Our provincial plant-protection service lends machines to village cooperatives whose plots are too small or too wet for a tractor sprayer.
We will tender for an electric crop-spraying quadcopter, worked by small crews from the back of a pick-up.

1. Volume and price: 400 aircraft a year, at about €3,500 each with one battery.
2. Spraying: it carries 10 L (10 kg) of liquid, empties the tank in 3.5 minutes or less, and covers a swath of at least 3 m.
3. Mass: 14 kg with its battery and an empty tank, because the crew carries it across fields.
4. Power: our chargers serve 44.4 V lithium packs. Hovering with a full tank and the pump off takes no more than 3,900 W, and lasts at least 7 minutes with a fifth of the charge left.
5. Transport: packed, it fits a space 700 mm square and 600 mm high. One person makes it ready without tools, and no part comes loose to be lost.
6. Turnaround: battery changes need no tools and never open the space that keeps the electronics dry. The tank can be filled with the battery in place.
7. Landing: it survives touching down at 0.5 m/s with a full tank without bending. Everything hung between its feet clears the ground by 70 mm, for stubble.
8. Environment: rain, dust, its own chemical mist, and a hose-down every evening.
9. Rinsing: the tank's outlet has a G1/4 thread, to suit our rinsing stands.
10. Radio: control and telemetry work at 1,000 m over open ground.
11. Spares: district depots will stock them, so we want few different parts and repairs with ordinary keys.

The designer's answer:

**What 10 litres asks of four rotors**

My mass budget comes to 15.6 kg dry, above the 14 kg asked. I size everything for 26.1 kg in the air, which leaves 0.5 kg in hand with a full tank. That is 256 N, or 64 N a rotor. I choose 711 mm rotors on a 690 mm radius, where neighbouring discs clear each other by 265 mm.

At 3,550 rpm each rotor is expected to take 2.4 N m. That is 2.4 × 372 rad/s × 4 = 3,570 W at the shafts, or about 3,880 W from the battery at 92 % efficiency. Ideal hover power rises as the diameter falls, so a 610 mm rotor would need about 17 % more and break the limit.

At 44.4 V the hover draws 87 A. A 16 Ah pack would last 8.8 minutes, but weigh 4.2 kg. I take 14 Ah, which saves 0.5 kg and still gives 14 × 0.8 / 87 h = 7.7 minutes.

**Where tank and battery go**

The tank hangs under the frame, with the battery on a tray on top of it and the electronics above in a sealed canopy. A battery inside the canopy would mean opening the dry bay at every change. On the tray it slides out backward on two acetal rails. Its underside is 314 mm above the floor, and the filler cap's vent behind it tops out at 309 mm, so filling and battery changes don't disturb each other.

The tray is 4 mm 5052 sheet. Its folded wings are clamped to a bar welded across each leg hoop. Hung from the frame plate instead, the full tank's landing load would go up through the plate and back down to the legs. This way it goes straight into the legs.

**Folding into 700 mm**

The open span over the rotors is 1,687 mm, so the arms must fold. The motor's far edge lies 471 mm from the hinge. Folded down, it would reach below the floor, since the arm is only 433 mm up. Folded up, it would stand about 900 mm high. So each arm swings sideways through 130° and lies along one side of the canopy. All four turn the same way round, which makes their hinge parts identical. The blades fold by hand as well.

A bought over-centre latch under the root holds the arm open. I take 122 N of lift per rotor as the structural load. At the joint this gives 122 N × 0.424 m = 52 N m. The latch pulls 29 mm below the arm's axis, and the upper land's middle is 16.5 mm above it. Holding the joint shut therefore takes 52 / 0.0455 = 1,140 N, and the latch is set to 1,500 N. The land lies between latch and pivot, so the pull also takes up the pivot's play. A sprung catch must be pushed aside before the lever opens.

The arm tube is carbon, 35 × 32 mm. At the mouth of its aluminium root it sees 122 N × 324 mm over a section modulus of 1,268 mm³, or 31 MPa.

**Motors that live in mist**

Each rotor is driven directly by an outrunner wound for 140 rpm/V. The aim is 122 N at 4,900 rpm, but that needs 4.7 N m × 513 rad/s = 2.41 kW at the shaft. The drive's 60 A limit at the loaded pack's 37.8 V lets in only 2.3 kW before losses. I expect about 110 N, or 1.7 times the hover thrust, and leave the structure sized for 122 N.

A closed motor would keep water out but hold its heat in. I let air through: slots under the bell's crown act as a fan and draw air over the potted drive and through the varnished windings. The vents in the pod's floor also drain it.

Lift passes from hub to bell, then through the shaft's head, the retaining screw and the lower bearing into the motor base.

The blades are glass-filled nylon, moulded round a brass bush. I estimate a pull of about 2 kN at full speed. Over the (28 − 11) × 6.5 mm eye that is 18 MPa, before bending. The notch at the bush, moisture and fatigue aren't in that sum either, so the eye must be worked out with them and proven in a spin test.

**Getting the liquid out**

Eight tips of 0.4 L/min at 3 bar give 3.2 L/min. A bought diaphragm pump rated at 3.5 L/min and 3.5 bar feeds them. The tips sit in pairs on stems under the motors, where the downwash carries the spray. Each pair can be turned and clamped to set its aim. Anti-drip valves shut when the pressure falls.

**Materials that the price allows**

The two centre plates could be carbon laminate. I take 1.5 mm 6061 sheet, laser-cut with all its holes, because it is cheaper at 400 a year. The plates sit 42 mm apart, and together they take the arms' bending.

- **Tank:** rotomoulded HDPE with a 3 mm wall, which needs only a cheap mould. Its threaded necks are turned and spin-welded on.
- **Canopy:** vacuum-formed ASA, with drafted sides.
- **Legs:** 18 × 1.2 mm tube bent on one radius, then aged after welding to recover strength.
- **Hinge seats, arm roots, tube clamps and motor mounts:** milled or turned 6061, with no tooling to pay off.
- **Moulded parts:** blades, arm seals and filler cap. The cap's thread is turned afterwards, so its mould needs no unscrewing core.

**Leads, hoses and the aerial**

Two 16 mm² leads run from an anti-spark battery socket to a heavy-copper board with six keyed sockets. Two power leads and a signal lead run inside each arm. A conduit carries them across the fold, and slack turns in the tube make up the length that folding takes. Hoses run outside, beside the latch.

The metal plates would screen an aerial under the canopy from a pilot on the ground. It goes in a plastic fin on one arm instead.

**Building and repairing it**

1. The lower plate receives its seals, tube seats, hinge seats and board, then the legs.
2. The tank is fitted out on the bench, lifted between the legs and clamped from outside.
3. The arms are built complete but for hubs and blades, pinned and latched, and their leads plugged in.
4. The upper plate, rotors and canopy follow.

For service, six screws free the canopy, and eight free the tank with its tray, once its hose and leads are unplugged. The flow meter's lead plugs in under the canopy, so that comes off first.

**Check against the brief**

- **Price:** not costed. Sheet plates, the rotomoulded tank and bought latches, pump and drives serve it. Parts and labour must be priced at 400 a year before we tender.
- **10 L of liquid:** to be tested. I estimate 10.7 L up to the filler.
- **Emptying time:** to be tested. The tips' rating gives 3.1 minutes.
- **3 m swath:** to be tested.
- **14 kg:** missed, at about 15.6 kg. Aluminium plates and milled joints are part of the cause. The 1.6 kg too much is about half of what the plates, joints and mounts weigh, so tank, tray and canopy must be thinned along with them. Whether that is enough has to be shown, and strength and price worked out again.
- **44.4 V:** met, by a lithium pack of 12 cells in series at 3.7 V.
- **3,900 W:** to be tested, with almost nothing in hand.
- **7 minutes:** to be tested. The sum gives 7.7.
- **Packed size:** met, at about 625 mm square and 538 mm high, where 700 and 600 mm are allowed.
- **No tools, no loose parts:** met. One person can work the arms' latches and swing out the blades by hand, and all of these stay attached. Left loose, the filler cap could be mislaid while the tank is filled, so a 150 mm cord ties it to the neck.
- **Battery change and filling:** met. The pack's hook-and-loop belts and its plug under the lower plate open by hand, outside the dry bay, and the filler stands clear behind the pack.
- **Landing at 0.5 m/s:** to be tested. I estimate up to 164 MPa beside the welds, where the aged metal yields at about 170.
- **70 mm of clearance:** met, at 79 mm under the outlet elbow.
- **Rain, mist and hosing:** to be tested. First the grommets into the dry bay need a fitting hole for each lead: the one in the floor has a single 8 mm bore for leads of 5 and 2.5 mm, and those in the arms leave gaps too.
- **G1/4 outlet:** met, in the outlet cap, once the hose elbow is unscrewed from it.
- **1,000 m of radio range:** to be tested.
- **Few spares, ordinary keys:** met for whole units only. Hinges, motor mounts, legs and rails are each one part for every position; the blades come in two hands, and the arm with the aerial has its own tube. Arm tubes and motor bearings are bonded, so a depot changes the whole boom or motor.

Two weak spots remain. Only pivot friction holds a folded arm: 1,300 N × 0.15 × 4.6 mm is about 0.9 N m on the lower face. Hard braking overcomes that even on a smooth road, so the arms must be tied for every drive, because an arm that swings out can hit someone on the pick-up. A captive strap for this is wound on the bar of one leg hoop. It goes round the four nozzle stems, above their valves, and back to the bar. That takes about 2.1 m, and the strap is 2.5 m long. Before take-off it must be wound up again and its hook-and-loop end pressed shut, because the blade tips pass within 0.3 m of it and a loose strap could reach them. The arms have no fuses of their own, because a blown one would bring a quadcopter down. The pack's fuse must therefore clear a short in an arm before the leads there burn, which has to be worked out and tested.

The model that follows doesn't have the lighter plates, joints, tank, tray and canopy yet, nor the grommets with a fitting hole for each lead. It can't be released until they are made, the fuse is proven, the price is worked out and every test named above is passed.

design.py (build123d, millimetres) builds the pieces and their assembly, and ends with product, the parts list, where each made piece names the folder of its shop programs. Its other words: bodies: what moves as one, the first standing still; joins: how the copies of a body hold; joints: a tree, each at 0 in the pose drawn; stops: copies that meet at the end of a range; cables: drawn only; order: each copy with the way it comes from, and how far; show: about six seconds of the product at work; carries: the load of its use; yearly: how many are made in a year; spec: the ratings, loads, sizes and flows of such a product; drives: what moves each axis; tools: tool points with their payload; balances: it walks, flies, swims or balances. Part 1 of 4:

FILE: design.py
"""Crop-spraying quadcopter, 10 litres. The nose points to -y."""
import math
from functools import cache

from build123d import *


# ---------------------------------------------------------------- layout
MOTOR_R = 690                       # centre to rotor shaft
ARM_Z = 433                         # floor to arm axis
ARM_ANGLES = (-135, -45, 45, 135)   # rotors 1 to 4; 1 and 3 turn anticlockwise
HEAD_ANGLES = (93, 91, 88, 88)
TUBE_D, TUBE_BORE = 35, 32          # carbon arm tube
GLUE_BORE = TUBE_D + 0.2
CLEAR = {3: 3.4, 4: 4.5, 5: 5.5, 6: 6.4}    # clearance holes
PITCH = {3: 0.5, 4: 0.7, 5: 0.8, 6: 1}
G14, G14_PITCH = 13.16, 1.337       # pipe thread G1/4
G18, G18_PITCH = 9.73, 0.907        # pipe thread G1/8
SEAL_FITTED = 0.8                   # flat rubber is squeezed to this share

# ---------------------------------------------------------------- canopy
SKIRT = [(52, -150), (75, -170), (112, -170), (147, -188), (188, -147), (160, -55), (160, 55), (188, 147), (147, 188), (112, 170)]
RIM_Z, EAVE_Z, ROOF_Z = 407, 466, 522
ROOF_FRONT, ROOF_REAR = (45, -45), (68, 70)     # corners of the flat top
CANOPY_WALL, CANOPY_DRAFT, CREASE_R = 1.6, 3, 5
CANOPY_SCREW_Z = 424
BRACKET_T, BRACKET_W, BRACKET_FOOT, BRACKET_H, BRACKET_HOLE = 3, 14, 19, 19, 13      # canopy brackets
TAIL_BRACKET_X = 50
LEAD_Z, LEAD_D, LEAD_SCREW_Z = 421, 9, 452      # the pump lead's way through the nose
LEAD_NOTCH, LEAD_THROAT = 12, 7.4               # open downward, so that the canopy lifts off the lead
LEAD_CLAMP_T, LEAD_CLAMP_BAR, LEAD_CLAMP_STEM = 8, (42, 16), (16, 38)
LEAD_SEAL_W, LEAD_SEAL_UP, LEAD_SEAL_T, LEAD_SEAL_SLIT = 24, 12, 3, 0.4     # shuts the notch from inside
GNSS_Y, GNSS_D, GNSS_H, GNSS_DOME_D = -8, 52, 8, 32
RING_D, RING_H, RING_CHAMFER, RING_SCREW_R, RING_POINTER = 70, 12, 2.5, 30.5, (8, 45)
RING_SCREWS, RING_SCREW_DEEP = (90, 210, 330), 8.5
GASKET_T, GNSS_HOLE = 1, 10

# ---------------------------------------------------------------- centre frame
PLATE_T, PLATE_GAP, LOWER_INSET, UPPER_INSET = 1.5, 42, 2, 4
RIM_SEAL_W, RIM_SEAL_T, RIM_SEAL_BITE = 9, 2, 0.4
DECK_Z = ARM_Z - PLATE_GAP / 2      # top of the lower plate
BELLY_Z = DECK_Z - PLATE_T
LOFT_Z = DECK_Z + PLATE_GAP         # underside of the upper plate
WINDOWS = [(0, -84, 56, 54), (0, 98, 56, 82), (106, 0, 52, 72), (-106, 0, 52, 72)]     # upper plate: x, y, width, length
FINGER_HOLE, FINGER_R = 36, 78      # over the arms' plugs
NOSE_NOTCH = (0, -153, 30, 30)
WINDOW_R = 12
SEAT_STATIONS = (120, 175)          # the two tube seats of each arm
SEAT_W, SEAT_T, SEAT_SLIT, SEAT_SCREW_Y = 52, 8, 1, 22
CROWN_W, CROWN_SCREW_Y, CAP_EAR_Z, CAP_EAR_R = 34, 13, 16, 2       # the cap's top, which carries the upper plate
STUB_FROM = 110                     # inner end of the inner tube
BOARD_FLAT, BOARD_DIAGONAL, BOARD_T, BOARD_LIFT = 66, 62, 2, 10
STANDOFF_L, STANDOFF_THREAD = PLATE_GAP - BOARD_LIFT - BOARD_T, 8       # they prop the middle of the upper plate
BOARD_Z = DECK_Z + BOARD_LIFT
BOARD_HOLES = [(48, 20), (-20, 48), (-48, -20), (20, -48)]
BOARD_HOLE_D = 3.2
SOCKETS = [(a, BOARD_DIAGONAL) for a in ARM_ANGLES] + [(-90, BOARD_FLAT), (0, BOARD_FLAT)]     # four arms, pump, power module
XT60_L, XT60_W, XT60_H, XT60_PINS, XT60_SETBACK, XT60_HOLE = 16, 15.6, 8.2, 7.2, 15.4, 2.7
BATTERY_PADS = [(14, 52), (-8, 52)]             # plus, minus
LUG_ISLAND = 10                     # the top layer is minus this far round the minus lug, and out to the board's edge
LUG_W, LUG_T, LUG_END, LUG_BARREL, FEED_D = 12, 2, 24, (7.5, 5.5, 11), 9      # ring terminal M6 on a 16 mm2 lead
INLET_AT, INLET_W, INLET_T, INLET_SCREW_X = (0, 151), 32, 16, 21       # QS8 battery socket
GROMMET_AT, GROMMET_HOLE, GROMMET_BORE, GROMMET_FLANGE = (-88, -26), 12, 8, (16, 2)
TEE_Y, TEE_X, MAIN_TEE_X, TEE_D, TEE_ARM, TEE_EYE = -8, 150, 72, 14, 21, 11
HOSE_GRIP = 18.5                    # how far a hose goes into a straight push-in fitting
HOSE_Z = BELLY_Z - 9
LIGHT_AT = (-124, 18)

# ---------------------------------------------------------------- arm fold; x from the pivot
FOLD_X = 258                        # centre to pivot
FOLD_RANGE = 130
ROOT_W = 46                         # the square root is ROOT_W x PLATE_GAP
PIVOT_Y, KNUCKLE_R, KNUCKLE_BLEND, FOLD_PLAY = 19.5, 8, 6.5, 0.4      # the sideways fold
LAND_W = 10                         # the fork's tips meet the root on this width only, between latch and pivot, so that the latch draws the pin tight
STOP_TO, STOP_BLEND, SHOULDER_R = 16, 3.2, 3     # the folded root lies with its flank on a flat lug, out to STOP_TO from the pivot
TONGUE_H, POCKET_FLOOR, POCKET_SIDE = 22, -12, -12
BUSH_D, BUSH_PRESS, BUSH_L, BUSH_FLANGE, BUSH_FLANGE_D = 8, 0.03, 5, 1, 12
FORK_GAP = TONGUE_H + 2 * BUSH_FLANGE + 0.1
PIVOT_D, PIVOT_HEAD_D, PIVOT_PLAY, PIVOT_THREAD, PIVOT_TIP, PIVOT_KEY = 6, 10, 0.04, -22.5, -32.5, (4, 4)
PIVOT_SHIM_T, DISC_D, DISC_BORE, DISC_T, DISC_CONE = 0.5, 12.5, 6.2, 0.7, 0.08       # the discs' cone is 0.3 high when free
DISC_STACK = 2 * (2 * DISC_T + DISC_CONE)
HINGE_BACK, HINGE_BORE_END, HINGE_SCREW, HINGE_SCREW_DEEP = -44, -16, (-34, 17.5), 11
WIRE_BORE, WIRE_CHAMFER, CONDUIT_D, LOOM_D = 20, 1.2, 13, 10
ROOT_L, ROOT_R, ROOT_TIP_R, ROOT_STRAIGHT, ROOT_TIP_W, ROOT_WAIST = 108, 30, 19, 10, 39, (56, 23)
ROOT_SOCKET, ROOT_HOLLOW, ROOT_HOLLOW_D = 34, 14, 30        # where the tube ends, and the hollow behind it
DOWEL_D, DOWEL_L, DOWEL_HOLE, ROOT_DOWEL_X = 3, 6, 3.05, 42     # a dowel at each end of the tube keeps the rotor's shaft upright
SEAL_FROM, SEAL_L, SEAL_WALL, SEAL_SQUEEZE = -23, 7, 2, 0.4
NOTCH_R, NOTCH_W, NOTCH_Z = FOLD_X + SEAL_FROM + 5, ROOT_W + 2 * (SEAL_WALL - SEAL_SQUEEZE), LOFT_Z + SEAL_WALL - SEAL_SQUEEZE
LATCH_Y, LATCH_W, LATCH_END, LATCH_T, LEVER_T = -9, 15, 80, 2, 1.2        # toggle latch under the root, its z pointing down from the root's flat
LEVER_AT, LEVER_R, LEVER_RANGE = (13.5, 8.7), 4.5, 90
BAIL_AT, BAIL_D, BAIL_W, BAIL_RANGE = (37.5, 8), 4, 23, 100       # shut, the bail's pull passes 0.7 inside the lever's pivot
TRUNNION_D, TRUNNION_END_D, BAIL_NUT, BAIL_TAIL = 6, 7, (7, 3.2), 8
WALL_END = (34, 3.5)                # the base is a channel, whose walls carry the lever's rivet back to both screws
CATCH_FROM, CATCH_TO, CATCH_T, CATCH_BARB, CATCH_RANGE = 49, 76, 0.6, 1, 4
KEEPER_T, HOOK_X, HOOK_T, HOOK_FOOT, HOOK_W, HOOK_RAKE = 3, 1.5, 3.3, 5, 15, 0.7      # the rake draws the bail into the hook
LATCH_SCREWS, KEEPER_SCREWS = [(21.5, 0), (30, 0)], [(-8.5, -5.5), (-8.5, 5.5)]
HOSE_AT_FOLD = (11, -38)            # beside the latch, near the pivot
TIE_X, TIE_W = 468, 18
FIN = [(446, 16), (555, 16), (555, 24), (552, 36), (472, 51), (462, 47), (446, 22)]       # antenna fin on arm 1: x from the centre, height over the axis
FIN_T, FIN_SLOT, FIN_LEAD_X, FIN_LEAN = 12, ((498, 37), (540, 29), 6), 481, 45
DIPOLE_AT, DIPOLE_TILT, DIPOLE_D, DIPOLE_L, COAX_HOLE = (487, 45), 10.7, 3, 60, 4       # half a wave long, in the fin's top bar

# ---------------------------------------------------------------- motor unit; x from the shaft, z from the arm axis
MOTOR_D = 78
POD_LOW, POD_TOP, POD_FLOOR, POD_BORE, POD_PILOT = -10, 13, -6, 72, 11
POD_SCREW_R, POD_BOSS_R, POD_BLEND = 32, 4.5, 3.2
CLAMP_FROM, CLAMP_TO, COLLAR_TO, CLAMP_R, CLAMP_SLIT, CAP_PLAY = -98, -52, -46, 20.5, 1, 0.2
EAR_W, EAR_T, EAR_FROM, EAR_TO, EAR_BLEND = 56, 5.5, -89, -63, 6.5
CLAMP_SCREWS = [(x, y) for x in (-83, -69) for y in (-23.5, 23.5)]
TUNNEL_D, TUNNEL_Z, MOUNT_DOWEL_X = 18, 1.5, -76        # the XT60 plug passes the tunnel
POD_VENT_D, POD_VENT_R, POD_VENT_SPREAD = 7, 30.5, 15   # air in, water out
DRIVE, DRIVE_R, DRIVE_X = (48, 44, 9), 18, 3
PHASE_PLUG, PHASE_PLUG_AT, PHASE_PITCH = (16, 11, 7), (16, 6), 4.5
BASE_TOP, STATOR_Z, STATOR_H, STATOR_D, STATOR_BORE, POST_TOP = 15.5, 20, 18, 69, 28, 40.5      # inside the motor
STATOR_SLOTS, MAGNETS, WINDING_H = 36, 42, 2.5
BEARING_BORE, BEARING_D, BEARING_H, BEARING_SHOULDER = 10, 22, 6, 19       # 6900-2RS
BEARING_PLAY = 0.02                 # H7; the outer rings are held by retaining compound
BASE_VENT_D, BASE_VENT_R, BASE_VENTS = 11, 23, 8       # the phase leads rise through one of them
FAN_SLOTS, FAN_W, FAN_FROM, FAN_TOP = 12, 12, 21, 44   # the ribs between the slots under the crown are a centrifugal fan
YOKE_FROM, YOKE_TO, YOKE_BORE, MAGNET_BORE = 17, 41, 75, 70
BELL_UNDER, BELL_RIM, BELL_TOP, BELL_FLAT_D, BELL_SPIGOT, BELL_RECESS = 41.5, 45, 48, 44, 38.5, 72
SHAFT_HEAD_D, SHAFT_HEAD_H, SHAFT_PRESS = 14, 2.5, 0.04
SLEEVE_D = 13
HUB_W, HUB_FOOT, HUB_FOOT_T, HUB_BEAM_T, HUB_BLEND = 18, (26, 34), 3, 7.5, 3.2
HUB_SCREWS = [(x, y) for x in (-8, 8) for y in (-12.5, 12.5)]
PIVOT_R, STRAP_SCREW_R, STRAP_T = 33, 13.5, 3
WASHER_T, WAVE_T, WAVE_GAP = 1.5, 0.15, 0.6     # two thrust washers; the wave washer lies below, so that lift bears on the solid strap
BLADE_ROOT_R, BLADE_ROOT_T, BLADE_NECK, BLADE_RANGE = 14, 6.5, 12, 92
BLADE_EYE, BLADE_BUSH_D = 8.1, 11   # a brass bush is moulded into the root
BLADE_SLEEVE = (8, 5.2, 2 * WASHER_T + BLADE_ROOT_T + WAVE_GAP)     # the bolt clamps it solid between hub and strap
HUB_H = HUB_BEAM_T + BLADE_SLEEVE[2]
HUB_BLOCK = PIVOT_R - BLADE_ROOT_R - 0.35       # the block that stops the blades
BLADE_Z = BELL_TOP + HUB_H - WASHER_T - BLADE_ROOT_T / 2
BLADE_NOSE, BLADE_TAIL = 0.4, 0.9       # the land on the round nose, and the thinnest trailing edge that the mould fills
BLADE = [  # x from the pivot, leading edge, trailing edge, pitch, thickness, thickness of nose and tail
    (BLADE_NECK, BLADE_ROOT_R, -BLADE_ROOT_R, 0, *3 * [BLADE_ROOT_T]), (35, 16, -21, 12, 5.8, 2, 2),
    *[(*row, BLADE_NOSE, BLADE_TAIL) for row in [(71, 20, -31, 19, 4.6), (127, 21, -28, 16, 3.8), (207, 16, -20, 12, 3), (277, 12, -14, 9, 2.2), (311, 8, -10, 8, 1.8), (322.5, 3, -5, 8, 1.4)]]]
CAMBER = 0.04

# ---------------------------------------------------------------- nozzle; z down from the mount
STEM_FLANGE_D, STEM_FLANGE_T, STEM_SCREW_R = 36, 3, 14.5
STEM_HEAD_D, STEM_HEAD_L, STEM_D, STEM_L, STEM_THREAD, STEM_THREAD_L, STEM_BORE = 22, 32, 16, 97, 14, 10, 8
PORT_Z, PORT_FLAT, PORT_DEEP = 23, 8.2, 9.5     # port G1/8
STEM_RELIEF_D, STEM_RELIEF_W = 11.8, 2.65
SPIGOT_D, SPIGOT_L, O_RING_CORD = 10, 7, 1      # the O-ring seals on the spigot wherever the valve is turned
VALVE_L, VALVE_THREAD, VALVE_THREAD_L, VALVE_GAP = 34, 18, 10, 1
GLAND_D, GLAND_FLOOR, GLAND_LEAD = 11.6, -13.5, 0.4
BACKING_D, BACKING_L = GLAND_D - 0.2, 2         # the stem's step enters the gland and backs the O-ring
COLLAR_H, COLLAR_LUG, COLLAR_SLIT, COLLAR_SCREW_X = 9, 5, 1, 13     # the valve's slit collar holds the nozzle's aim
Y_SOCKET_D, Y_SOCKET_L, Y_FORK_Z, Y_ANGLE, Y_BRANCH_L, Y_BRANCH_D, Y_BORE = 24, 14, 22, 35, 30, 16, 10
CAP_D, CAP_H, CAP_FLOOR, CAP_HOLE, CAP_RIBS = 21, 16, 2.5, 10, 8
TIP_SEAL_T, TIP_FLANGE_T, TIP_FLANGE_D = 1.5, 2, 14
TIP_KEY_FLATS, TIP_KEY_L = 7, 6     # flats in the fork clock the tip's fan

# ---------------------------------------------------------------- legs
LEG_D, LEG_WALL, LEG_BEND = 18, 1.2, 36
LEG_DROP = 16                       # plate to the tube's axis
LEG_TOP_X, LEG_END_Y, LEG_SHOULDER_Y = 124, 56, 112
FOOT_X, FOOT_Y, KNEE_Z, FOOT_IN_Y, ARCH_Y, ARCH_Z = 228, 272, 205, 170, 72, 56
LEG_TOP_Z = BELLY_Z - LEG_DROP
LEG_HALF = [(LEG_TOP_X, -LEG_END_Y, LEG_TOP_Z), (LEG_TOP_X, -LEG_SHOULDER_Y, LEG_TOP_Z), (FOOT_X, -FOOT_Y, KNEE_Z),
            (FOOT_X, -FOOT_Y, LEG_D / 2), (FOOT_X, -FOOT_IN_Y, LEG_D / 2), (FOOT_X, -ARCH_Y, ARCH_Z)]
LEG_PATH = LEG_HALF + [(x, -y, z) for x, y, z in LEG_HALF[::-1]]
LEG_BRACKET = [(20, LEG_DROP), (20, 6), (12, -7), (7, -12)]       # half outline
LEG_BRACKET_Y, LEG_BRACKET_T, LEG_BRACKET_BORE, LEG_SCREW_X = 78, 20, LEG_D + 0.2, 14.5       # between the ends of two tube seats, which take its load
BAR_D, BAR_WALL, BAR_Z = 16, 2, 335        # side bar
BAR_SHARE = (LEG_TOP_Z - BAR_Z) / (LEG_TOP_Z - KNEE_Z)
BAR_X = LEG_TOP_X + BAR_SHARE * (FOOT_X - LEG_TOP_X)
BAR_Y = LEG_SHOULDER_Y + BAR_SHARE * (FOOT_Y - LEG_SHOULDER_Y)
BAR_VENT_D, BAR_VENT_X = 3, BAR_Y - 20      # under each end: they let out the welds' hot air and the anodising bath
ARM_STRAP_W, ARM_STRAP_T, ARM_STRAP_GAP, ARM_STRAP_TURNS, ARM_STRAP_Y = 20, 1, 0.2, 20, 20      # wound up on a side bar; it ties the folded arms by their nozzle stems
BAR_LEAN = math.degrees(math.atan2(math.hypot(FOOT_X - LEG_TOP_X, LEG_TOP_Z - KNEE_Z), FOOT_Y - LEG_SHOULDER_Y))     # leg to bar
BAR_ROLL = math.degrees(math.atan2(FOOT_X - LEG_TOP_X, LEG_TOP_Z - KNEE_Z))
SADDLE_W, SADDLE_T, SADDLE_H, SADDLE_SLIT, SADDLE_SCREW = 38, 14, 12, 0.5, 13
SADDLE_SEAT_D, SADDLE_SEAT_Z, CLINCH_HOLE = 8, 3, 5.4      # the screws go in from outside, into clinch nuts in the tray's wings

# ---------------------------------------------------------------- tank; corner points are the centres of its round edges
TANK_R, TANK_WALL, TANK_TOP = 10, 3, 300
TANK_DECK = [(72, -134), (115, -82), (115, 122), (85, 148)]
TANK_BROW, TANK_SHOULDER, TANK_CHIN, TANK_SUMP = (76, -151, 248), (141, -115, 207), (78, -118, 147), (22, 22, 138)
TANK_TAIL_BROW, TANK_TAIL_SHOULDER = 160, 122       # the rear
HORN_TOP = 282                      # the filler lies low, so that the battery slides out over its cap and a spill runs away from the deck
HORN = [(40, 135, HORN_TOP - TANK_R), (40, 252, HORN_TOP - TANK_R), (44, 256, 248), (44, 140, 248), (32, 232, 228), (30, 115, 185)]        # filler horn
FILLER_Y, FILLER_D, FILLER_H, FILLER_BORE, FILLER_PITCH = 212, 70, 21, 58, 4
STRAINER_SEAT = (61, 1)             # the strainer's rim lies flush, so that the seal bears on the neck
OUTLET_D, OUTLET_L, OUTLET_BORE, OUTLET_PITCH = 36, 15, 24, 2
NECK_FLANGE, NECK_FLANGE_T, NECK_PILOT_WALL = 3.5, 2, 2       # the welded necks
THREAD_RELIEF = 1.5                 # pitches
SUMP_Z = TANK_SUMP[2] - TANK_R
OUTLET_Z = SUMP_Z - OUTLET_L
FILLER_HOLE, OUTLET_HOLE = (bore + 2 * NECK_PILOT_WALL + 0.2 for bore in (FILLER_BORE, OUTLET_BORE))
FLUTE_X, FLUTE_Y, FLUTE_W, FLUTE_L, FLUTE_DEEP, FLUTE_R = (-60, -20, 20, 60), -68, 25, 130, 5, 4
SHIELD, SHIELD_DEEP, SHIELD_RAMP = [(14, -11), (28, 9)], 1.5, 4.5      # the sunk panel on the brow, half outline; it holds a spare fixing
NICHE_W, NICHE_TOP, NICHE_DEEP = 112, 52, 3       # the pump's recess
INSERT_D, INSERT_HEAD_D, INSERT_HEAD_T, INSERT_L, INSERT_THREAD = 7, 10, 2, 14, (-4.5, -12.5)       # closed rivet nuts M5
FRONT_FIX_Y, REAR_FIX_Y, HANDLE_X, HANDLE_SCREW_X, REAR_FIX_X = -15, 112, 95, 9, 108
TRAY_FIXINGS = [(s * HANDLE_X + d, FRONT_FIX_Y) for s in (-1, 1) for d in (-HANDLE_SCREW_X, HANDLE_SCREW_X)] + [(s * REAR_FIX_X, REAR_FIX_Y) for s in (-1, 1)]
FILLER_CAP_WALL, FILLER_CAP_H, FILLER_RIBS, VENT_D, SEAL_T = 3, 17, 18, 6, 2
CAP_RELIEF = 0.6                    # behind a cap's thread; it also keeps the seal in
CAP_EYE = (43, 12, 4)               # the filler cap's eye for its cord: distance from the axis, diameter, thickness
CORD_D, CORD_BEND, CORD_RING, CORD_Z, CORD_OUT, CORD_DROP = 3, 3.5, (70.8, 3.6), 5, 60, -30        # the slack hangs beside the filler horn
OUTLET_CAP_D, OUTLET_CAP_H, OUTLET_CAP_DEEP, OUTLET_SEAL_T = 48, 19.5, 11.5, 3
GRIP_FLUTES, GRIP_D, GRIP_DEEP = 8, 12, 2.5     # finger flutes of the outlet cap
TRAY_T, TRAY_BEND, TRAY_X, WING_H, LIP_X, LIP_H = 4, 5, 120, 52, 78, 34
WINGS = [(FRONT_FIX_Y, 44), (REAR_FIX_Y, 32)]       # place and width; the front pair takes 70 % of the load
TRAY_Z = TANK_TOP + INSERT_HEAD_T
WING_X = BAR_X - BAR_D / 2
TRAY_WINDOW = (84, -6, 108)         # half width, front, rear; the lip is folded up out of it
LIP_TRIANGLE = [(-14, 28), (14, 28), (6, 17)]       # raised clear of the bend
HANDLE_BLOCK, HANDLE_D = (32, 24, 13), 7
FERRULE_D, FERRULE_L, FERRULE_BORE, FERRULE_Y = 9.2, 14, 9.5, -4       # each end of the cord has a crimped ferrule, which bears on a shoulder inside its block
BATTERY, BATTERY_HANDLE = (193, 132, 68), (90, 28, 9)       # two 6S 14 Ah packs side by side in one case
PACK_LEAD_AT, PACK_LOOP = (80, 34), (40, 168, 30.5)         # the pack's leads leave near its corners and loop to the plug, so that it can be pulled
RAIL_W, RAIL_H, KERB_W, KERB_H, KERB_PLAY, KERB_FLARE = 13.5, 8, 5, 18, 1, 3       # the battery's slide rails
HEEL_H, HEEL_RAMP, HEEL_L = 3, 6, 8                 # the strapped pack can't climb the heel; a pull on its handle takes the loose one over
RAIL_SCREWS, RAIL_SEAT_D, RAIL_SEAT_Z = [(-7, -48), (-7, 48)], 8, 3.5
BATTERY_Y, BATTERY_Z = 71.5, TRAY_Z + TRAY_T + RAIL_H
RAIL_X = BATTERY[0] / 2 + KERB_PLAY
BELT_Y, BELT_W, BELT_T = (44, 78), 25, 1.2
PUMP_PLATE_T, PUMP_FIXINGS = 4, [(-27, 40), (27, 40), (-44, -40), (44, -40)]       # across and up the tank's front face
PUMP_SCREWS = [(x, y) for x in (-32, 32) for y in (-22, 10)]
PUMP_D, PUMP_AXIS, PUMP_TOP, PUMP_END, PUMP_PORT = 52, 29, 42, -74, -50

UP = (Align.CENTER, Align.CENTER, Align.MIN)
DOWN = (Align.CENTER, Align.CENTER, Align.MAX)
CUT = Mode.SUBTRACT
DRAFT = math.tan(math.radians(CANOPY_DRAFT))


# ================================================================ sketches and small features
def polar(r, angle):
    return r * math.cos(math.radians(angle)), r * math.sin(math.radians(angle))


def corners(r, first=45):
    return [polar(r, first + 90 * i) for i in range(4)]


def outline(points, plane=Plane.XY):
    return plane * Face(Wire.make_polygon(points))


def half_section(points):
    """Radius and height, for a revolve about z."""
    return outline(points, Plane.XZ)


def rod(d, z0, z1, at=((0, 0),), mode=Mode.ADD, plane=Plane.XY):
    """Cylinders from z0 to z1 along the plane's normal, in the part that is being built."""
    with Locations(*[plane.location * Pos(x, y, (z0 + z1) / 2) for x, y in at]):
        Cylinder(d / 2, abs(z1 - z0), mode=mode)


def hole(d, z0, z1, at=((0, 0),), plane=Plane.XY):
    rod(d, z0, z1, at, CUT, plane)


def block(xs, ys, zs, mode=Mode.ADD):
    with Locations((sum(xs) / 2, sum(ys) / 2, sum(zs) / 2)):
        Box(*(abs(b - a) for a, b in (xs, ys, zs)), mode=mode)


def both(v):
    return -v, v


def mirrored(half):
    return half + [(-p[0], *p[1:]) for p in half[::-1]]


def inset(ring, by):
    """The corners of an anticlockwise polygon, moved inward."""
    moved = []
    for a, b, c in zip(ring[-1:] + ring, ring, ring[1:] + ring[:1]):
        n, m = (Vector(0, 0, 1).cross((Vector(q) - Vector(p)).normalized()) for p, q in ((a, b), (b, c)))
        moved.append(tuple(Vector(b) + (n + m) * (by / (1 + n.dot(m))))[:2])
    return moved


def turn(point, angle):
    return tuple(Vector(point).rotate(Axis.Z, angle))[:2]


def on_wall(a, b, share, z):
    """A frame on the canopy's outside, between two corners of the skirt: z points out of the wall, y up it."""
    along = (Vector(b) - Vector(a)).normalized()
    out = along.cross(Vector(0, 0, 1))
    spot = Vector(a) + (Vector(b) - Vector(a)) * share + out * (EAVE_Z - z) * DRAFT + Vector(0, 0, z)
    return Plane(spot, x_dir=along, z_dir=out + Vector(0, 0, DRAFT))


RING = mirrored(SKIRT)
TAIL_SHARE = TAIL_BRACKET_X / (2 * SKIRT[-1][0])
CANOPY_FIXINGS = [on_wall(RING[i], RING[i + 1], share, CANOPY_SCREW_Z)
                  for i, share in ((4, 0.45), (6, 0.55), (9, 0.5 - TAIL_SHARE), (9, 0.5 + TAIL_SHARE), (12, 0.45), (14, 0.55))]
NOSE = on_wall(RING[-1], RING[0], 0.5, LEAD_Z)
LEAD_SCREW_UP = LEAD_SCREW_Z - LEAD_Z


def bracket_place(wall):
    """A canopy bracket's heel on the lower plate; x points outward."""
    heel = wall.origin - wall.z_dir * CANOPY_WALL
    heel -= wall.y_dir * ((heel.Z - DECK_Z) / wall.y_dir.Z)
    return Plane(heel, x_dir=Vector(wall.z_dir.X, wall.z_dir.Y, 0), z_dir=(0, 0, 1)).location


BRACKETS = [bracket_place(wall) for wall in CANOPY_FIXINGS]
BRACKET_SCREW_UP = (CANOPY_FIXINGS[0].origin - BRACKETS[0].position).dot(CANOPY_FIXINGS[0].y_dir)
SEAT_SCREWS, CROWN_SCREWS = ([turn((x, y), a) for a in ARM_ANGLES for x in SEAT_STATIONS for y in both(side)] for side in (SEAT_SCREW_Y, CROWN_SCREW_Y))
HINGE_SCREWS = [turn((FOLD_X + HINGE_SCREW[0], y), a) for a in ARM_ANGLES for y in both(HINGE_SCREW[1])]
LEG_BRACKETS = [(x, y) for x in (LEG_TOP_X, -LEG_TOP_X) for y in both(LEG_BRACKET_Y)]
TEES = [Pos(TEE_X, TEE_Y, HOSE_Z) * Rot(0, 0, 90), Pos(-TEE_X, TEE_Y, HOSE_Z) * Rot(0, 0, -90), Pos(MAIN_TEE_X, TEE_Y, HOSE_Z) * Rot(0, 0, 180)]
TEE_SCREWS = [tuple((tee * Pos(-TEE_EYE, TEE_EYE)).position)[:2] for tee in TEES]
BRACKET_SCREWS = [tuple((place * Pos(-BRACKET_HOLE, 0)).position)[:2] for place in BRACKETS]
INLET_SCREWS = [(INLET_AT[0] + x, INLET_AT[1]) for x in both(INLET_SCREW_X)]


def front_panel(upper, lower, deep):
    """The floor of a recess in the middle of the tank's front facet between two corner points."""
    upper, lower = (Vector(0, *p[1:]) for p in (upper, lower))
    normal = Vector(1, 0, 0).cross(upper - lower).normalized()
    return Plane((upper + lower) / 2 + normal * (TANK_R - deep), x_dir=(1, 0, 0), z_dir=normal)


PUMP_FACE, SHIELD_FACE = front_panel(TANK_BROW, TANK_CHIN, NICHE_DEEP), front_panel((*TANK_DECK[0], TANK_TOP - TANK_R), TANK_BROW, SHIELD_DEEP)


# ================================================================ canopy
def canopy_body(depth, low):
    """The faceted form, depth inside the canopy's outer face, down to the height low."""
    eave_z = EAVE_Z - 0.7 * depth
    eave = [(*p, eave_z) for p in inset(RING, depth - (EAVE_Z - eave_z) * DRAFT)]
    rim = [(*p, low) for p in inset(RING, depth - (EAVE_Z - low) * DRAFT)]
    front, rear = [(x - 0.2 * depth, y - math.copysign(0.2 * depth, y), ROOF_Z - depth) for x, y in (ROOF_FRONT, ROOF_REAR)]
    side = [[front, eave[i], eave[i + 1]] for i in range(4)] + [[front, eave[4], rear]] + [[rear, eave[i], eave[i + 1]] for i in range(4, 9)]
    facets = side + [[(-x, y, z) for x, y, z in facet] for facet in side]
    facets += [mirrored(pair) for pair in ([front, rear], [eave[0], front], [rear, eave[9]])]
    facets += [rim] + [[rim[i - 1], rim[i], eave[i], eave[i - 1]] for i in range(len(RING))]
    body = Solid(Shell([outline(facet) for facet in facets]))
    return body.fillet(CREASE_R - depth, [e for e in body.edges() if e.center().Z > low + 1])


def make_canopy():
    with BuildPart() as canopy:
        add(canopy_body(0, RIM_Z))
        add(canopy_body(CANOPY_WALL, RIM_Z - 5), mode=CUT)
        with Locations(*[Rot(0, 0, a) * Pos(NOTCH_R, 0, NOTCH_Z) for a in ARM_ANGLES]):
            Box(20, NOTCH_W, 60, align=DOWN, mode=CUT)       # arm notches
        for wall in CANOPY_FIXINGS:
            hole(CLEAR[3], -4, 2, plane=wall)
        block(both(LEAD_NOTCH / 2), [NOSE.origin.Y + y for y in both(5)], (RIM_Z - 1, LEAD_Z + LEAD_NOTCH / 2), CUT)
        hole(CLEAR[3], -4, 2, [(0, LEAD_SCREW_UP)], NOSE)
        top = Plane((0, GNSS_Y, ROOF_Z))
        hole(GNSS_HOLE, -4, 1, plane=top)
        hole(CLEAR[3], -4, 1, [polar(RING_SCREW_R, a) for a in RING_SCREWS], top)
    return canopy.part


def make_canopy_bracket():
    with BuildPart() as bracket:
        with BuildSketch(Plane.XZ) as side:
            lean = Vector(-DRAFT, 1).normalized()
            inner = Vector(-BRACKET_T * (DRAFT + 1 / lean.Y), BRACKET_T)
            tip = lean * BRACKET_H
            add(outline([(-BRACKET_FOOT, 0), (0, 0), tip, tip + Vector(-lean.Y, lean.X) * BRACKET_T, inner, (-BRACKET_FOOT, BRACKET_T)]))
            fillet(side.vertices().sort_by_distance((0, 0))[0], 2 * BRACKET_T)
            fillet(side.vertices().sort_by_distance(inner)[0], BRACKET_T)
        extrude(amount=BRACKET_W / 2, both=True)
        hole(3, -1, BRACKET_T + 1, [(-BRACKET_HOLE, 0)])
        hole(3, -BRACKET_T - 1, 1, plane=Plane(Vector(lean.X, 0, lean.Y) * BRACKET_SCREW_UP, z_dir=(1, 0, DRAFT)))
    return bracket.part


def make_lead_clamp():
    with BuildPart() as clamp:
        with BuildSketch() as cross:
            Rectangle(*LEAD_CLAMP_BAR)
            Rectangle(*LEAD_CLAMP_STEM, align=(Align.CENTER, Align.MIN))
            fillet(cross.vertices(), 3.2)
            Circle(LEAD_D / 2, mode=CUT)
            Rectangle(LEAD_THROAT, LEAD_CLAMP_BAR[1], align=(Align.CENTER, Align.MAX), mode=CUT)
            fillet([v for v in cross.vertices() if abs(v.X) < LEAD_D / 2], 1.5)
        extrude(amount=LEAD_CLAMP_T)
        hole(CLEAR[3], 0, LEAD_CLAMP_T, [(0, LEAD_SCREW_UP)])
    return clamp.part


def make_lead_seal():
    """Stands on the rim seal behind the nose's notch; its slit lets the canopy lift off the lead."""
    with BuildPart() as seal:
        low = BELLY_Z - LEAD_Z - SEAL_SQUEEZE
        block(both(LEAD_SEAL_W / 2), (low, LEAD_SEAL_UP), (0, LEAD_SEAL_T))
        hole(LEAD_D, 0, LEAD_SEAL_T)
        block(both(LEAD_SEAL_SLIT / 2), (low, 0), (0, LEAD_SEAL_T), CUT)
    return seal.part


def make_antenna_ring():
    """Holds the satellite antenna down; the pointer shows its forward side."""
    with BuildPart() as ring:
        with BuildSketch() as plan:
            Circle(RING_D / 2)
            with Locations((0, -RING_D / 2)):
                SlotOverall(2 * RING_POINTER[1] - RING_D, RING_POINTER[0], rotation=90)
            fillet([v for v in plan.vertices() if abs(math.hypot(v.X, v.Y) - RING_D / 2) < 0.01 and v.Y < -RING_D / 3], 3.2)
        extrude(amount=RING_H)
        chamfer(ring.faces().sort_by(Axis.Z)[-1].edges(), RING_CHAMFER)
        hole(GNSS_D + 0.4, 0, GNSS_H)
        hole(GNSS_DOME_D + 1, 0, RING_H)
        hole(2.3, 0, RING_SCREW_DEEP, [polar(RING_SCREW_R, a) for a in RING_SCREWS])
    return ring.part


def make_antenna_gasket():
    with BuildPart() as gasket:
        rod(RING_D, 0, GASKET_T)
        hole(GNSS_HOLE, 0, GASKET_T)
        hole(CLEAR[3], 0, GASKET_T, [polar(RING_SCREW_R, a) for a in RING_SCREWS])
    return gasket.part


# ================================================================ centre frame
def skirt_plan(inward, radius=6):
    with BuildSketch() as plan:
        add(outline(inset(RING, inward)))
        fillet(plan.vertices(), radius)
    return plan.sketch


UPPER_HOLES = {CLEAR[3]: CROWN_SCREWS + BOARD_HOLES, CLEAR[4]: HINGE_SCREWS, FINGER_HOLE: corners(FINGER_R)}
LOWER_HOLES = {CLEAR[3]: SEAT_SCREWS + BOARD_HOLES + BRACKET_SCREWS + TEE_SCREWS + INLET_SCREWS,
               CLEAR[4]: HINGE_SCREWS + [(x + d, y) for x, y in LEG_BRACKETS for d in (-LEG_SCREW_X, 0, LEG_SCREW_X)],
               GROMMET_HOLE: [GROMMET_AT]}


def make_lower_plate():
    # Both plates are aluminium sheet, about as stiff in their plane as 2 mm of carbon laminate
    with BuildPart() as plate:
        extrude(skirt_plan(LOWER_INSET), PLATE_T, dir=(0, 0, 1))
        for d, spots in LOWER_HOLES.items():
            hole(d, 0, PLATE_T, spots)
        with BuildSketch():
            with Locations(INLET_AT):
                RectangleRounded(INLET_W + 0.4, INLET_T + 0.4, 3.2)
        extrude(amount=PLATE_T, mode=CUT)
    return plate.part


def make_upper_plate():
    with BuildPart() as plate:
        extrude(skirt_plan(UPPER_INSET), PLATE_T, dir=(0, 0, 1))
        for d, spots in UPPER_HOLES.items():
            hole(d, 0, PLATE_T, spots)
        with BuildSketch():
            for x, y, width, length in WINDOWS + [NOSE_NOTCH]:
                with Locations((x, y)):
                    RectangleRounded(width, length, WINDOW_R)
        extrude(amount=PLATE_T, mode=CUT)
    return plate.part


def make_rim_seal():
    """Bonded under the lower plate."""
    edge = CANOPY_WALL - (EAVE_Z - BELLY_Z) * DRAFT - RIM_SEAL_BITE
    with BuildPart() as seal:
        extrude(skirt_plan(edge, CREASE_R - CANOPY_WALL), RIM_SEAL_T, dir=(0, 0, 1))
        extrude(skirt_plan(edge + RIM_SEAL_W), RIM_SEAL_T, dir=(0, 0, 1), mode=CUT)
    return seal.part


def half_clamp(hole_d):
    with BuildPart() as half:
        block(both(SEAT_T / 2), both(SEAT_W / 2), (SEAT_SLIT / 2, PLATE_GAP / 2))
        hole(TUBE_D, *both(SEAT_T), plane=Plane.YZ)
        hole(hole_d, 0, PLATE_GAP / 2, [(0, y) for y in both(SEAT_SCREW_Y)])
    return half.part


def make_tube_seat():
    return half_clamp(3)


def make_tube_cap():
    with BuildPart() as cap:
        add(half_clamp(CLEAR[3]))
        for side in (1, -1):
            block(both(SEAT_T), (side * CROWN_W / 2, side * SEAT_W), (CAP_EAR_Z, PLATE_GAP), CUT)
        fillet([e for e in cap.edges().filter_by(Axis.X) if abs(abs(e.center().Y) - CROWN_W / 2) + abs(e.center().Z - CAP_EAR_Z) < 0.01], CAP_EAR_R)
        hole(3, 0, PLATE_GAP, [(0, y) for y in both(CROWN_SCREW_Y)])
    return cap.part


def board_corners():
    flank = BOARD_DIAGONAL * math.sqrt(2) - BOARD_FLAT
    return [turn((BOARD_FLAT, y), a) for a in range(0, 360, 90) for y in both(flank)]


def make_distribution_board():
    with BuildPart() as board:
        extrude(outline(board_corners()), BOARD_T, dir=(0, 0, 1))
        hole(BOARD_HOLE_D, 0, BOARD_T, BOARD_HOLES)
        hole(CLEAR[6], 0, BOARD_T, BATTERY_PADS)
        hole(XT60_HOLE, 0, BOARD_T, [turn((r - XT60_SETBACK, y), a) for a, r in SOCKETS for y in both(XT60_PINS / 2)])
    return board.part


# ================================================================ arm
SHOULDER, FLANK_Y, PIVOT = KNUCKLE_R + FOLD_PLAY, ROOT_W / 2, Vector(0, PIVOT_Y)
STOP_BACK, STOP_TIP = SEAL_FROM + SEAL_L, PIVOT + Vector(STOP_TO, FLANK_Y - PIVOT_Y).rotate(Axis.Z, FOLD_RANGE)
POCKET_R = 6.2


def under_latch(points):
    return [(x, LATCH_Y - y) for x, y in points]


def knuckle_blend(radius):
    """Where a blend of this radius leaves the knuckle, and where it meets the line of the root's flank; both from the pivot."""
    rise = FLANK_Y - PIVOT_Y
    centre = Vector(math.sqrt((KNUCKLE_R + abs(radius)) ** 2 - (rise + radius) ** 2), rise + radius)
    return centre.normalized() * KNUCKLE_R, Vector(centre.X, rise)


def fork_plan(undercut=True):
    """The fork's tips carry the land; beyond the knuckle stands the lug that stops the folded root."""
    touch, foot = (PIVOT + p.rotate(Axis.Z, FOLD_RANGE) for p in knuckle_blend(-STOP_BLEND))
    land = Vector(SHOULDER, LAND_W / 2) - PIVOT
    start = PIVOT + Vector(polar(KNUCKLE_R, math.degrees(math.atan2(land.Y, land.X) + math.acos(KNUCKLE_R / land.length))))
    back = [(STOP_BACK, STOP_TIP.Y), (STOP_BACK, FLANK_Y), (HINGE_BACK, FLANK_Y)] if undercut else [(HINGE_BACK, STOP_TIP.Y)]
    with BuildSketch() as plan:
        with BuildLine():
            Polyline(foot, STOP_TIP, *back, (HINGE_BACK, -FLANK_Y), (KNUCKLE_R, -FLANK_Y), (SHOULDER, -LAND_W / 2), PIVOT + land, start)
            ThreePointArc(start, (0, PIVOT_Y + KNUCKLE_R), touch)
            RadiusArc(touch, foot, STOP_BLEND)
        make_face()
    return plan.sketch


def fork_pocket():
    """The room between the cheeks, open on the pivot's side: the tongue turns in it and the conduit bends round the tongue."""
    with BuildSketch(Plane.YZ.offset(POCKET_FLOOR)) as pocket:
        with Locations((POCKET_SIDE, 0)):
            RectangleRounded(1.2 * ROOT_W, FORK_GAP, POCKET_R, align=(Align.MIN, Align.CENTER))
    return pocket.sketch


def make_hinge_seat():
    with BuildPart() as seat:
        extrude(fork_plan(), PLATE_GAP / 2, both=True)
        extrude(fork_pocket(), SHOULDER - POCKET_FLOOR, dir=(1, 0, 0), mode=CUT)
        hole(GLUE_BORE, HINGE_BACK, HINGE_BORE_END, plane=Plane.YZ)
        hole(WIRE_BORE, HINGE_BACK, 0, plane=Plane.YZ)
        with Locations(Plane.YZ.offset(HINGE_BACK)):
            Cone(GLUE_BORE / 2 + 0.4, GLUE_BORE / 2, 0.4, align=UP, mode=CUT)
        with Locations(Plane.YZ.offset(POCKET_FLOOR)):
            Cone(WIRE_BORE / 2, WIRE_BORE / 2 + WIRE_CHAMFER, WIRE_CHAMFER, align=DOWN, mode=CUT)
        hole(PIVOT_D, -PLATE_GAP / 2, 0, [(0, PIVOT_Y)])
        hole(PIVOT_HEAD_D, 0, PLATE_GAP / 2, [(0, PIVOT_Y)])
        hole(4, -PLATE_GAP / 2, -PLATE_GAP / 2 + HINGE_SCREW_DEEP, under_latch(KEEPER_SCREWS))
        for way in (1, -1):
            hole(4, way * PLATE_GAP / 2, way * (PLATE_GAP / 2 - HINGE_SCREW_DEEP), [(HINGE_SCREW[0], y) for y in both(HINGE_SCREW[1])])
    return seat.part


ROOT_HORN = [(ROOT_STRAIGHT, ROOT_R), ROOT_WAIST, (ROOT_L, ROOT_TIP_R)]
ROOT_MOUTH = [(WIRE_BORE / 2 + WIRE_CHAMFER, -KNUCKLE_R - 1), (WIRE_BORE / 2 + WIRE_CHAMFER, SHOULDER), (WIRE_BORE / 2, SHOULDER + WIRE_CHAMFER)]      # radius, x


def root_plan(tongue):
    """Plan of the root at the height of the cheeks, or of the tongue."""
    flank = [(STOP_TO, FLANK_Y), (ROOT_L, ROOT_TIP_W / 2), (ROOT_L, -ROOT_TIP_W / 2), (STOP_TO, -FLANK_Y), (SHOULDER, -FLANK_Y)]
    with BuildSketch() as plan:
        if tongue:
            touch, foot = (PIVOT + p for p in knuckle_blend(KNUCKLE_BLEND))
            inner = PIVOT_Y - KNUCKLE_R
            with BuildLine():
                Polyline(foot, *flank, (SHOULDER, inner - KNUCKLE_BLEND))
                RadiusArc((SHOULDER, inner - KNUCKLE_BLEND), (SHOULDER - KNUCKLE_BLEND, inner), -KNUCKLE_BLEND)
                Line((SHOULDER - KNUCKLE_BLEND, inner), (0, inner))
                ThreePointArc((0, inner), (-KNUCKLE_R, PIVOT_Y), touch)
                RadiusArc(touch, foot, -KNUCKLE_BLEND)
            make_face()
        else:
            add(outline([(SHOULDER, FLANK_Y), *flank]))
            fillet(plan.vertices().sort_by_distance((SHOULDER, FLANK_Y))[0], SHOULDER_R)
    return plan.sketch


def make_arm_root():
    """Square at the hinge and round at the tube: a turned horn with four flats."""
    with BuildPart() as root:
        extrude(root_plan(False), PLATE_GAP / 2, both=True)
        extrude(root_plan(True), TONGUE_H / 2, both=True)
        with BuildSketch():
            with BuildLine():
                ThreePointArc(*ROOT_HORN)
                Polyline(ROOT_HORN[-1], (ROOT_L, WIRE_BORE / 2), *[(x, r) for r, x in ROOT_MOUTH[::-1]], (ROOT_MOUTH[0][1], ROOT_R), ROOT_HORN[0])
            make_face()
        revolve(axis=Axis.X, mode=Mode.INTERSECT)
        hole(GLUE_BORE, ROOT_SOCKET, ROOT_L, plane=Plane.YZ)
        hole(ROOT_HOLLOW_D, ROOT_HOLLOW, ROOT_L, plane=Plane.YZ)
        with Locations(Plane.YZ.offset(ROOT_L)):
            Cone(GLUE_BORE / 2, GLUE_BORE / 2 + 0.4, 0.4, align=DOWN, mode=CUT)
        hole(BUSH_D, *both(TONGUE_H / 2), [(0, PIVOT_Y)])
        hole(4, -PLATE_GAP / 2, 0, under_latch(LATCH_SCREWS))
        hole(DOWEL_HOLE, -PLATE_GAP / 2, 0, [(ROOT_DOWEL_X, 0)])
    return root.part


PIVOT_SEAT = TONGUE_H / 2 + BUSH_FLANGE
PIVOT_SHANK_R, PIVOT_HEAD_R = (PIVOT_D - PIVOT_PLAY) / 2, (PIVOT_HEAD_D - PIVOT_PLAY) / 2
PIVOT_PROFILE = [(PIVOT_SHANK_R - 0.7, PIVOT_TIP), (PIVOT_SHANK_R, PIVOT_TIP + 0.7), (PIVOT_SHANK_R, PIVOT_SEAT), (PIVOT_HEAD_R - 0.3, PIVOT_SEAT),
                 (PIVOT_HEAD_R, PIVOT_SEAT + 0.3), (PIVOT_HEAD_R, PLATE_GAP / 2)]


def make_pivot_screw():
    """Head and plain shank are the journals. The head slides through the upper cheek and bears on the bush, so that the disc springs
    clamp the tongue on the lower cheek: their friction holds a folded arm."""
    with BuildPart() as screw:
        revolve(half_section([(0, PIVOT_TIP), *PIVOT_PROFILE, (0, PLATE_GAP / 2)]))
        flats, deep = PIVOT_KEY
        hexagon(flats, PLATE_GAP / 2 - deep, PLATE_GAP / 2, CUT)
        hole(flats - 0.2, PLATE_GAP / 2 - deep - 1, PLATE_GAP / 2)      # room for the broach's chips
    return screw.part


def make_arm_seal():
    """Keeps rain and spray out of the canopy's notch; below, it bears on the rim seal."""
    with BuildPart() as seal:
        Box(ROOT_W + 2 * SEAL_WALL, PLATE_GAP + 2 * SEAL_WALL, SEAL_L, align=UP)
        fillet(seal.edges().filter_by(Axis.Z), 0.8)
        Box(ROOT_W, PLATE_GAP, SEAL_L, align=UP, mode=CUT)
    return seal.part


DIPOLE = Plane((DIPOLE_AT[0] - FIN_LEAD_X, 0, DIPOLE_AT[1]), z_dir=Vector(1, 0, 0).rotate(Axis.Y, DIPOLE_TILT))
COAX_KNEE = DIPOLE_AT[1] - DIPOLE.origin.X


def make_antenna_fin():
    with BuildPart() as fin:
        with BuildSketch(Plane.XZ) as side:
            add(outline([(x - FIN_LEAD_X, z) for x, z in FIN]))
            fillet(side.vertices().sort_by(Axis.Y)[2:], 6)
            (x0, z0), (x1, z1), width = FIN_SLOT
            SlotCenterPoint(((x0 + x1) / 2 - FIN_LEAD_X, (z0 + z1) / 2), (x1 - FIN_LEAD_X, z1), width, mode=CUT)
        extrude(amount=FIN_T / 2, both=True)
        hole(TUBE_D + 0.1, -100, 100, plane=Plane.YZ)
        hole(TUBE_D + 3.6, *[TIE_X - FIN_LEAD_X + x for x in both(TIE_W / 2 + 1)], plane=Plane.YZ)      # the hose tie passes here
        hole(DIPOLE_D + 0.2, -1, 2 * DIPOLE_L, plane=DIPOLE)       # the aerial, and its lead's way up from the tube
        hole(COAX_HOLE, 0, COAX_KNEE + 1)
        hole(DIPOLE_D, -1, math.sqrt(2) * DIPOLE.origin.X + 0.5, plane=Plane((0, 0, COAX_KNEE), z_dir=(1, 0, 1)))
    return fin.part


# ================================================================ motor unit
def clamp_section(way):
    """Half of the tube clamp, seen along the arm: a round back that runs out into two ears."""
    ear = Vector(EAR_W / 2, EAR_T)
    touch = Vector(polar(CLAMP_R, math.degrees(math.atan2(ear.Y, ear.X) + math.acos(CLAMP_R / ear.length))))
    with BuildSketch(Plane.YZ.offset(CLAMP_FROM)) as section:
        with BuildLine():
            flank = [(touch.X, way * touch.Y), (ear.X, way * ear.Y), (ear.X, way * CLAMP_SLIT / 2)]
            Polyline(mirrored(flank))
            ThreePointArc(flank[0], (0, way * CLAMP_R), (-touch.X, way * touch.Y))
        make_face()
    return section.sketch


def mount_plan(pod):
    with BuildSketch() as plan:
        with Locations((CLAMP_FROM, 0)):
            Rectangle((0 if pod else CLAMP_TO - CAP_PLAY) - CLAMP_FROM, 2 * CLAMP_R, align=(Align.MIN, Align.CENTER))
        flare = (EAR_W / 2 - CLAMP_R) / 2
        add(outline([(x, s * y) for s in (1, -1) for x, y in [(EAR_FROM - flare, CLAMP_R), (EAR_FROM, EAR_W / 2), (EAR_TO, EAR_W / 2), (EAR_TO + flare, CLAMP_R)][::-s]]))
        if pod:
            Circle(MOTOR_D / 2)
        fillet([v for v in plan.vertices() if abs(abs(v.Y) - CLAMP_R) < 0.01 and CLAMP_FROM + 1 < v.X and abs(v.X - CLAMP_TO) > 1], EAR_BLEND)
    return plan.sketch


def pod_pocket():
    with BuildSketch(Plane.XY.offset(POD_FLOOR)) as pocket:
        Circle(POD_BORE / 2 - 0.5)
        with Locations(*corners(POD_SCREW_R)):
            Circle(POD_BOSS_R, mode=CUT)
        fillet([v for v in pocket.vertices() if abs(math.hypot(v.X, v.Y) - POD_BORE / 2 + 0.5) < 0.01 and min(abs(v.X), abs(v.Y)) > 1], POD_BLEND)
    return pocket.sketch


POD_VENTS = [spot for side in both(POD_VENT_SPREAD) for spot in corners(POD_VENT_R, side)]
BASE_WINDOWS = [polar(BASE_VENT_R, (i + 0.5) * 360 / BASE_VENTS) for i in range(BASE_VENTS)]

def make_motor_mount():
    with BuildPart() as mount:
        block((COLLAR_TO, MOTOR_D), both(MOTOR_D), (POD_LOW, POD_TOP))
        block((CLAMP_TO, COLLAR_TO), both(EAR_W / 2), both(EAR_T))
        extrude(Pos(CLAMP_TO - CLAMP_FROM, 0) * clamp_section(1), COLLAR_TO - CLAMP_TO, dir=(1, 0, 0))
        extrude(clamp_section(-1), COLLAR_TO - CLAMP_FROM, dir=(1, 0, 0))
        extrude(mount_plan(True), MOTOR_D, both=True, mode=Mode.INTERSECT)
        hole(TUBE_D, CLAMP_FROM, CLAMP_TO, plane=Plane.YZ)
        extrude(pod_pocket(), POD_TOP - POD_FLOOR, dir=(0, 0, 1), mode=CUT)
        hole(POD_BORE, POD_PILOT, POD_TOP)
        hole(TUNNEL_D, CLAMP_TO, -POD_BORE / 2 + 3, [(0, TUNNEL_Z)], Plane.YZ)
        hole(CLEAR[3], POD_LOW, POD_TOP, corners(POD_SCREW_R))
        hole(3, POD_LOW, POD_FLOOR, corners(STEM_SCREW_R))
        hole(POD_VENT_D, POD_LOW, POD_FLOOR, POD_VENTS)
        hole(3, -CLAMP_R, 0, CLAMP_SCREWS)
        hole(DOWEL_D, -CLAMP_R, 0, [(MOUNT_DOWEL_X, 0)])
    return mount.part


def cap_bar():
    with BuildPart() as bar:
        extrude(clamp_section(1), CLAMP_TO - CAP_PLAY - CLAMP_FROM, dir=(1, 0, 0))
        hole(TUBE_D, CLAMP_FROM, CLAMP_TO, plane=Plane.YZ)
    return bar.part


def make_mount_cap():
    with BuildPart() as cap:
        add(cap_bar())
        extrude(mount_plan(False), MOTOR_D, both=True, mode=Mode.INTERSECT)
        for side in (1, -1):
            block((CLAMP_FROM, CLAMP_TO), (side * CLAMP_R, side * EAR_W), (EAR_T, CLAMP_R), CUT)        # seats of the screw heads
        hole(CLEAR[3], 0, CLAMP_R, CLAMP_SCREWS)
    return cap.part


LOW_BEARING_Z, TOP_BEARING_Z = POD_PILOT, POST_TOP - BEARING_H
BASE_UNDER = [(POD_BORE / 2 - 0.43, POD_PILOT), (POD_BORE / 2 - 0.03, POD_PILOT + 0.4), (POD_BORE / 2 - 0.03, POD_TOP), (MOTOR_D / 2, POD_TOP)]
BASE_OVER = [(STATOR_BORE / 2 - 0.52, POST_TOP), (STATOR_BORE / 2 - 0.02, POST_TOP - 0.5), (STATOR_BORE / 2 - 0.02, STATOR_Z),
             (STATOR_BORE / 2 + 2.5, STATOR_Z), (STATOR_BORE / 2 + 2.5, BASE_TOP), (MOTOR_D / 2, BASE_TOP)]


def bearing_seat(mouth, way):
    r = (BEARING_D + BEARING_PLAY) / 2
    return [(r + 0.3, mouth), (r, mouth + way * 0.3), (r, mouth + way * BEARING_H), (BEARING_SHOULDER / 2, mouth + way * BEARING_H)]


def make_motor_base():
    with BuildPart() as base:
        revolve(half_section(BASE_UNDER + BASE_OVER[::-1] + bearing_seat(POST_TOP, -1) + bearing_seat(POD_PILOT, 1)[::-1]))
        hole(3, POD_PILOT, BASE_TOP, corners(POD_SCREW_R))
        hole(BASE_VENT_D, POD_PILOT, BASE_TOP, BASE_WINDOWS)
    return base.part


BELL_CROWN = [(BELL_FLAT_D / 2, BELL_TOP), (MOTOR_D / 2, BELL_RIM)]
BELL_SKIRT = [(YOKE_BORE / 2 - 0.32, BELL_SPIGOT), (YOKE_BORE / 2 - 0.02, BELL_SPIGOT + 0.3), (YOKE_BORE / 2 - 0.02, YOKE_TO), (MOTOR_D / 2, YOKE_TO)]


def make_motor_bell():
    """Its fan draws air in at the pod's floor, over the drive and through the stator, and throws it out under the crown."""
    with BuildPart() as bell:
        revolve(half_section([(BEARING_BORE / 2, BELL_TOP), *BELL_CROWN, *BELL_SKIRT[::-1], (BELL_RECESS / 2, BELL_SPIGOT),
                              (BELL_RECESS / 2, BELL_UNDER), (BEARING_BORE / 2, BELL_UNDER)]))
        with BuildSketch(Plane.XY.offset(FAN_TOP)):
            with PolarLocations(MOTOR_D / 2, FAN_SLOTS):
                SlotOverall(MOTOR_D - 2 * FAN_FROM, FAN_W)
        extrude(amount=BELL_SPIGOT - FAN_TOP, mode=CUT)
        hole(3, BELL_UNDER, BELL_TOP, HUB_SCREWS)
    return bell.part


SHAFT_END, SHAFT_TOP, SHAFT_HOLE = LOW_BEARING_Z + 0.2, BELL_TOP + SHAFT_HEAD_H, 13
SHAFT_PROFILE = [(BEARING_BORE / 2 - 0.4, SHAFT_END), (BEARING_BORE / 2, SHAFT_END + 0.4), (BEARING_BORE / 2, BELL_UNDER),
                 ((BEARING_BORE + SHAFT_PRESS) / 2, BELL_UNDER + 0.3), ((BEARING_BORE + SHAFT_PRESS) / 2, BELL_TOP),
                 (SHAFT_HEAD_D / 2 - 0.03, BELL_TOP), (SHAFT_HEAD_D / 2 - 0.03, SHAFT_TOP - 0.4), (SHAFT_HEAD_D / 2 - 0.43, SHAFT_TOP)]


def make_motor_shaft():
    with BuildPart() as shaft:
        revolve(half_section([(0, SHAFT_END), *SHAFT_PROFILE, (0, SHAFT_TOP)]))
        hole(4, SHAFT_END, SHAFT_END + SHAFT_HOLE)
    return shaft.part


SLEEVE_L, SLEEVE_BORE = TOP_BEARING_Z - LOW_BEARING_Z - BEARING_H, 10.2


def make_bearing_sleeve():
    return tube(SLEEVE_D, SLEEVE_BORE, SLEEVE_L)


def make_blade_sleeve():
    return tube(*BLADE_SLEEVE)


def make_rotor_hub():
    with BuildPart() as hub:
        with BuildSketch() as foot:
            SlotCenterToCenter(2 * PIVOT_R, HUB_W)
            RectangleRounded(*HUB_FOOT, 4)
            fillet([v for v in foot.vertices() if abs(abs(v.X) - HUB_FOOT[0] / 2) + abs(abs(v.Y) - HUB_W / 2) < 0.01], HUB_BLEND)
        extrude(amount=HUB_FOOT_T)
        with BuildSketch():
            SlotCenterToCenter(2 * PIVOT_R, HUB_W)
        extrude(amount=HUB_BEAM_T)
        Box(2 * HUB_BLOCK, HUB_W, HUB_H, align=UP)
        hole(SHAFT_HEAD_D, 0, HUB_H)
        hole(CLEAR[3], 0, HUB_FOOT_T, HUB_SCREWS)
        hole(4, 0, HUB_H, [(x, 0) for x in both(STRAP_SCREW_R)])
        hole(5, 0, HUB_BEAM_T, [(x, 0) for x in both(PIVOT_R)])
    return hub.part


def make_rotor_strap():
    with BuildPart() as strap:
        with BuildSketch():
            SlotCenterToCenter(2 * PIVOT_R, HUB_W)
        extrude(amount=STRAP_T)
        hole(CLEAR[4], 0, STRAP_T, [(x, 0) for x in both(STRAP_SCREW_R)])
        hole(5.2, 0, STRAP_T, [(x, 0) for x in both(PIVOT_R)])
    return strap.part


def blade_line(row, side):
    """Points from the leading to the trailing edge: on the back (side 1), the face (-1) or the camber line (0)."""
    x, lead, trail, pitch, thick, nose, tail = row
    points = []
    for u in (0, 0.015, 0.06, 0.16, 0.33, 0.55, 0.78, 1):
        y, edge, swell = lead + (trail - lead) * u, nose + (tail - nose) * u, 2.6 * math.sqrt(u) * (1 - u)      # round at the nose, thickest at a third
        arch = CAMBER * (lead - trail) * 4 * u * (1 - u) * (1 - tail / thick)
        points.append(Vector(x, y, y * math.tan(math.radians(pitch)) + arch + side * (edge + (thick - edge) * swell) / 2))
    return points


def blade_section(row):
    back, face = blade_line(row, 1), blade_line(row, -1)[::-1]
    return Wire([Edge.make_spline(back), Edge.make_line(back[-1], face[0]), Edge.make_spline(face), Edge.make_line(face[-1], back[0])])


@cache
def make_blade_ccw():
    with BuildPart() as blade:
        add(Solid.make_loft([blade_section(row) for row in BLADE]))
        block((0, BLADE_NECK), both(BLADE_ROOT_R), both(BLADE_ROOT_T / 2))
        rod(2 * BLADE_ROOT_R, *both(BLADE_ROOT_T / 2))
        hole(BLADE_BUSH_D, *both(BLADE_ROOT_T / 2))
    return blade.part


def make_blade_cw():
    with BuildPart() as blade:
        add(make_blade_ccw())
        mirror(about=Plane.XZ, mode=Mode.REPLACE)
    return blade.part
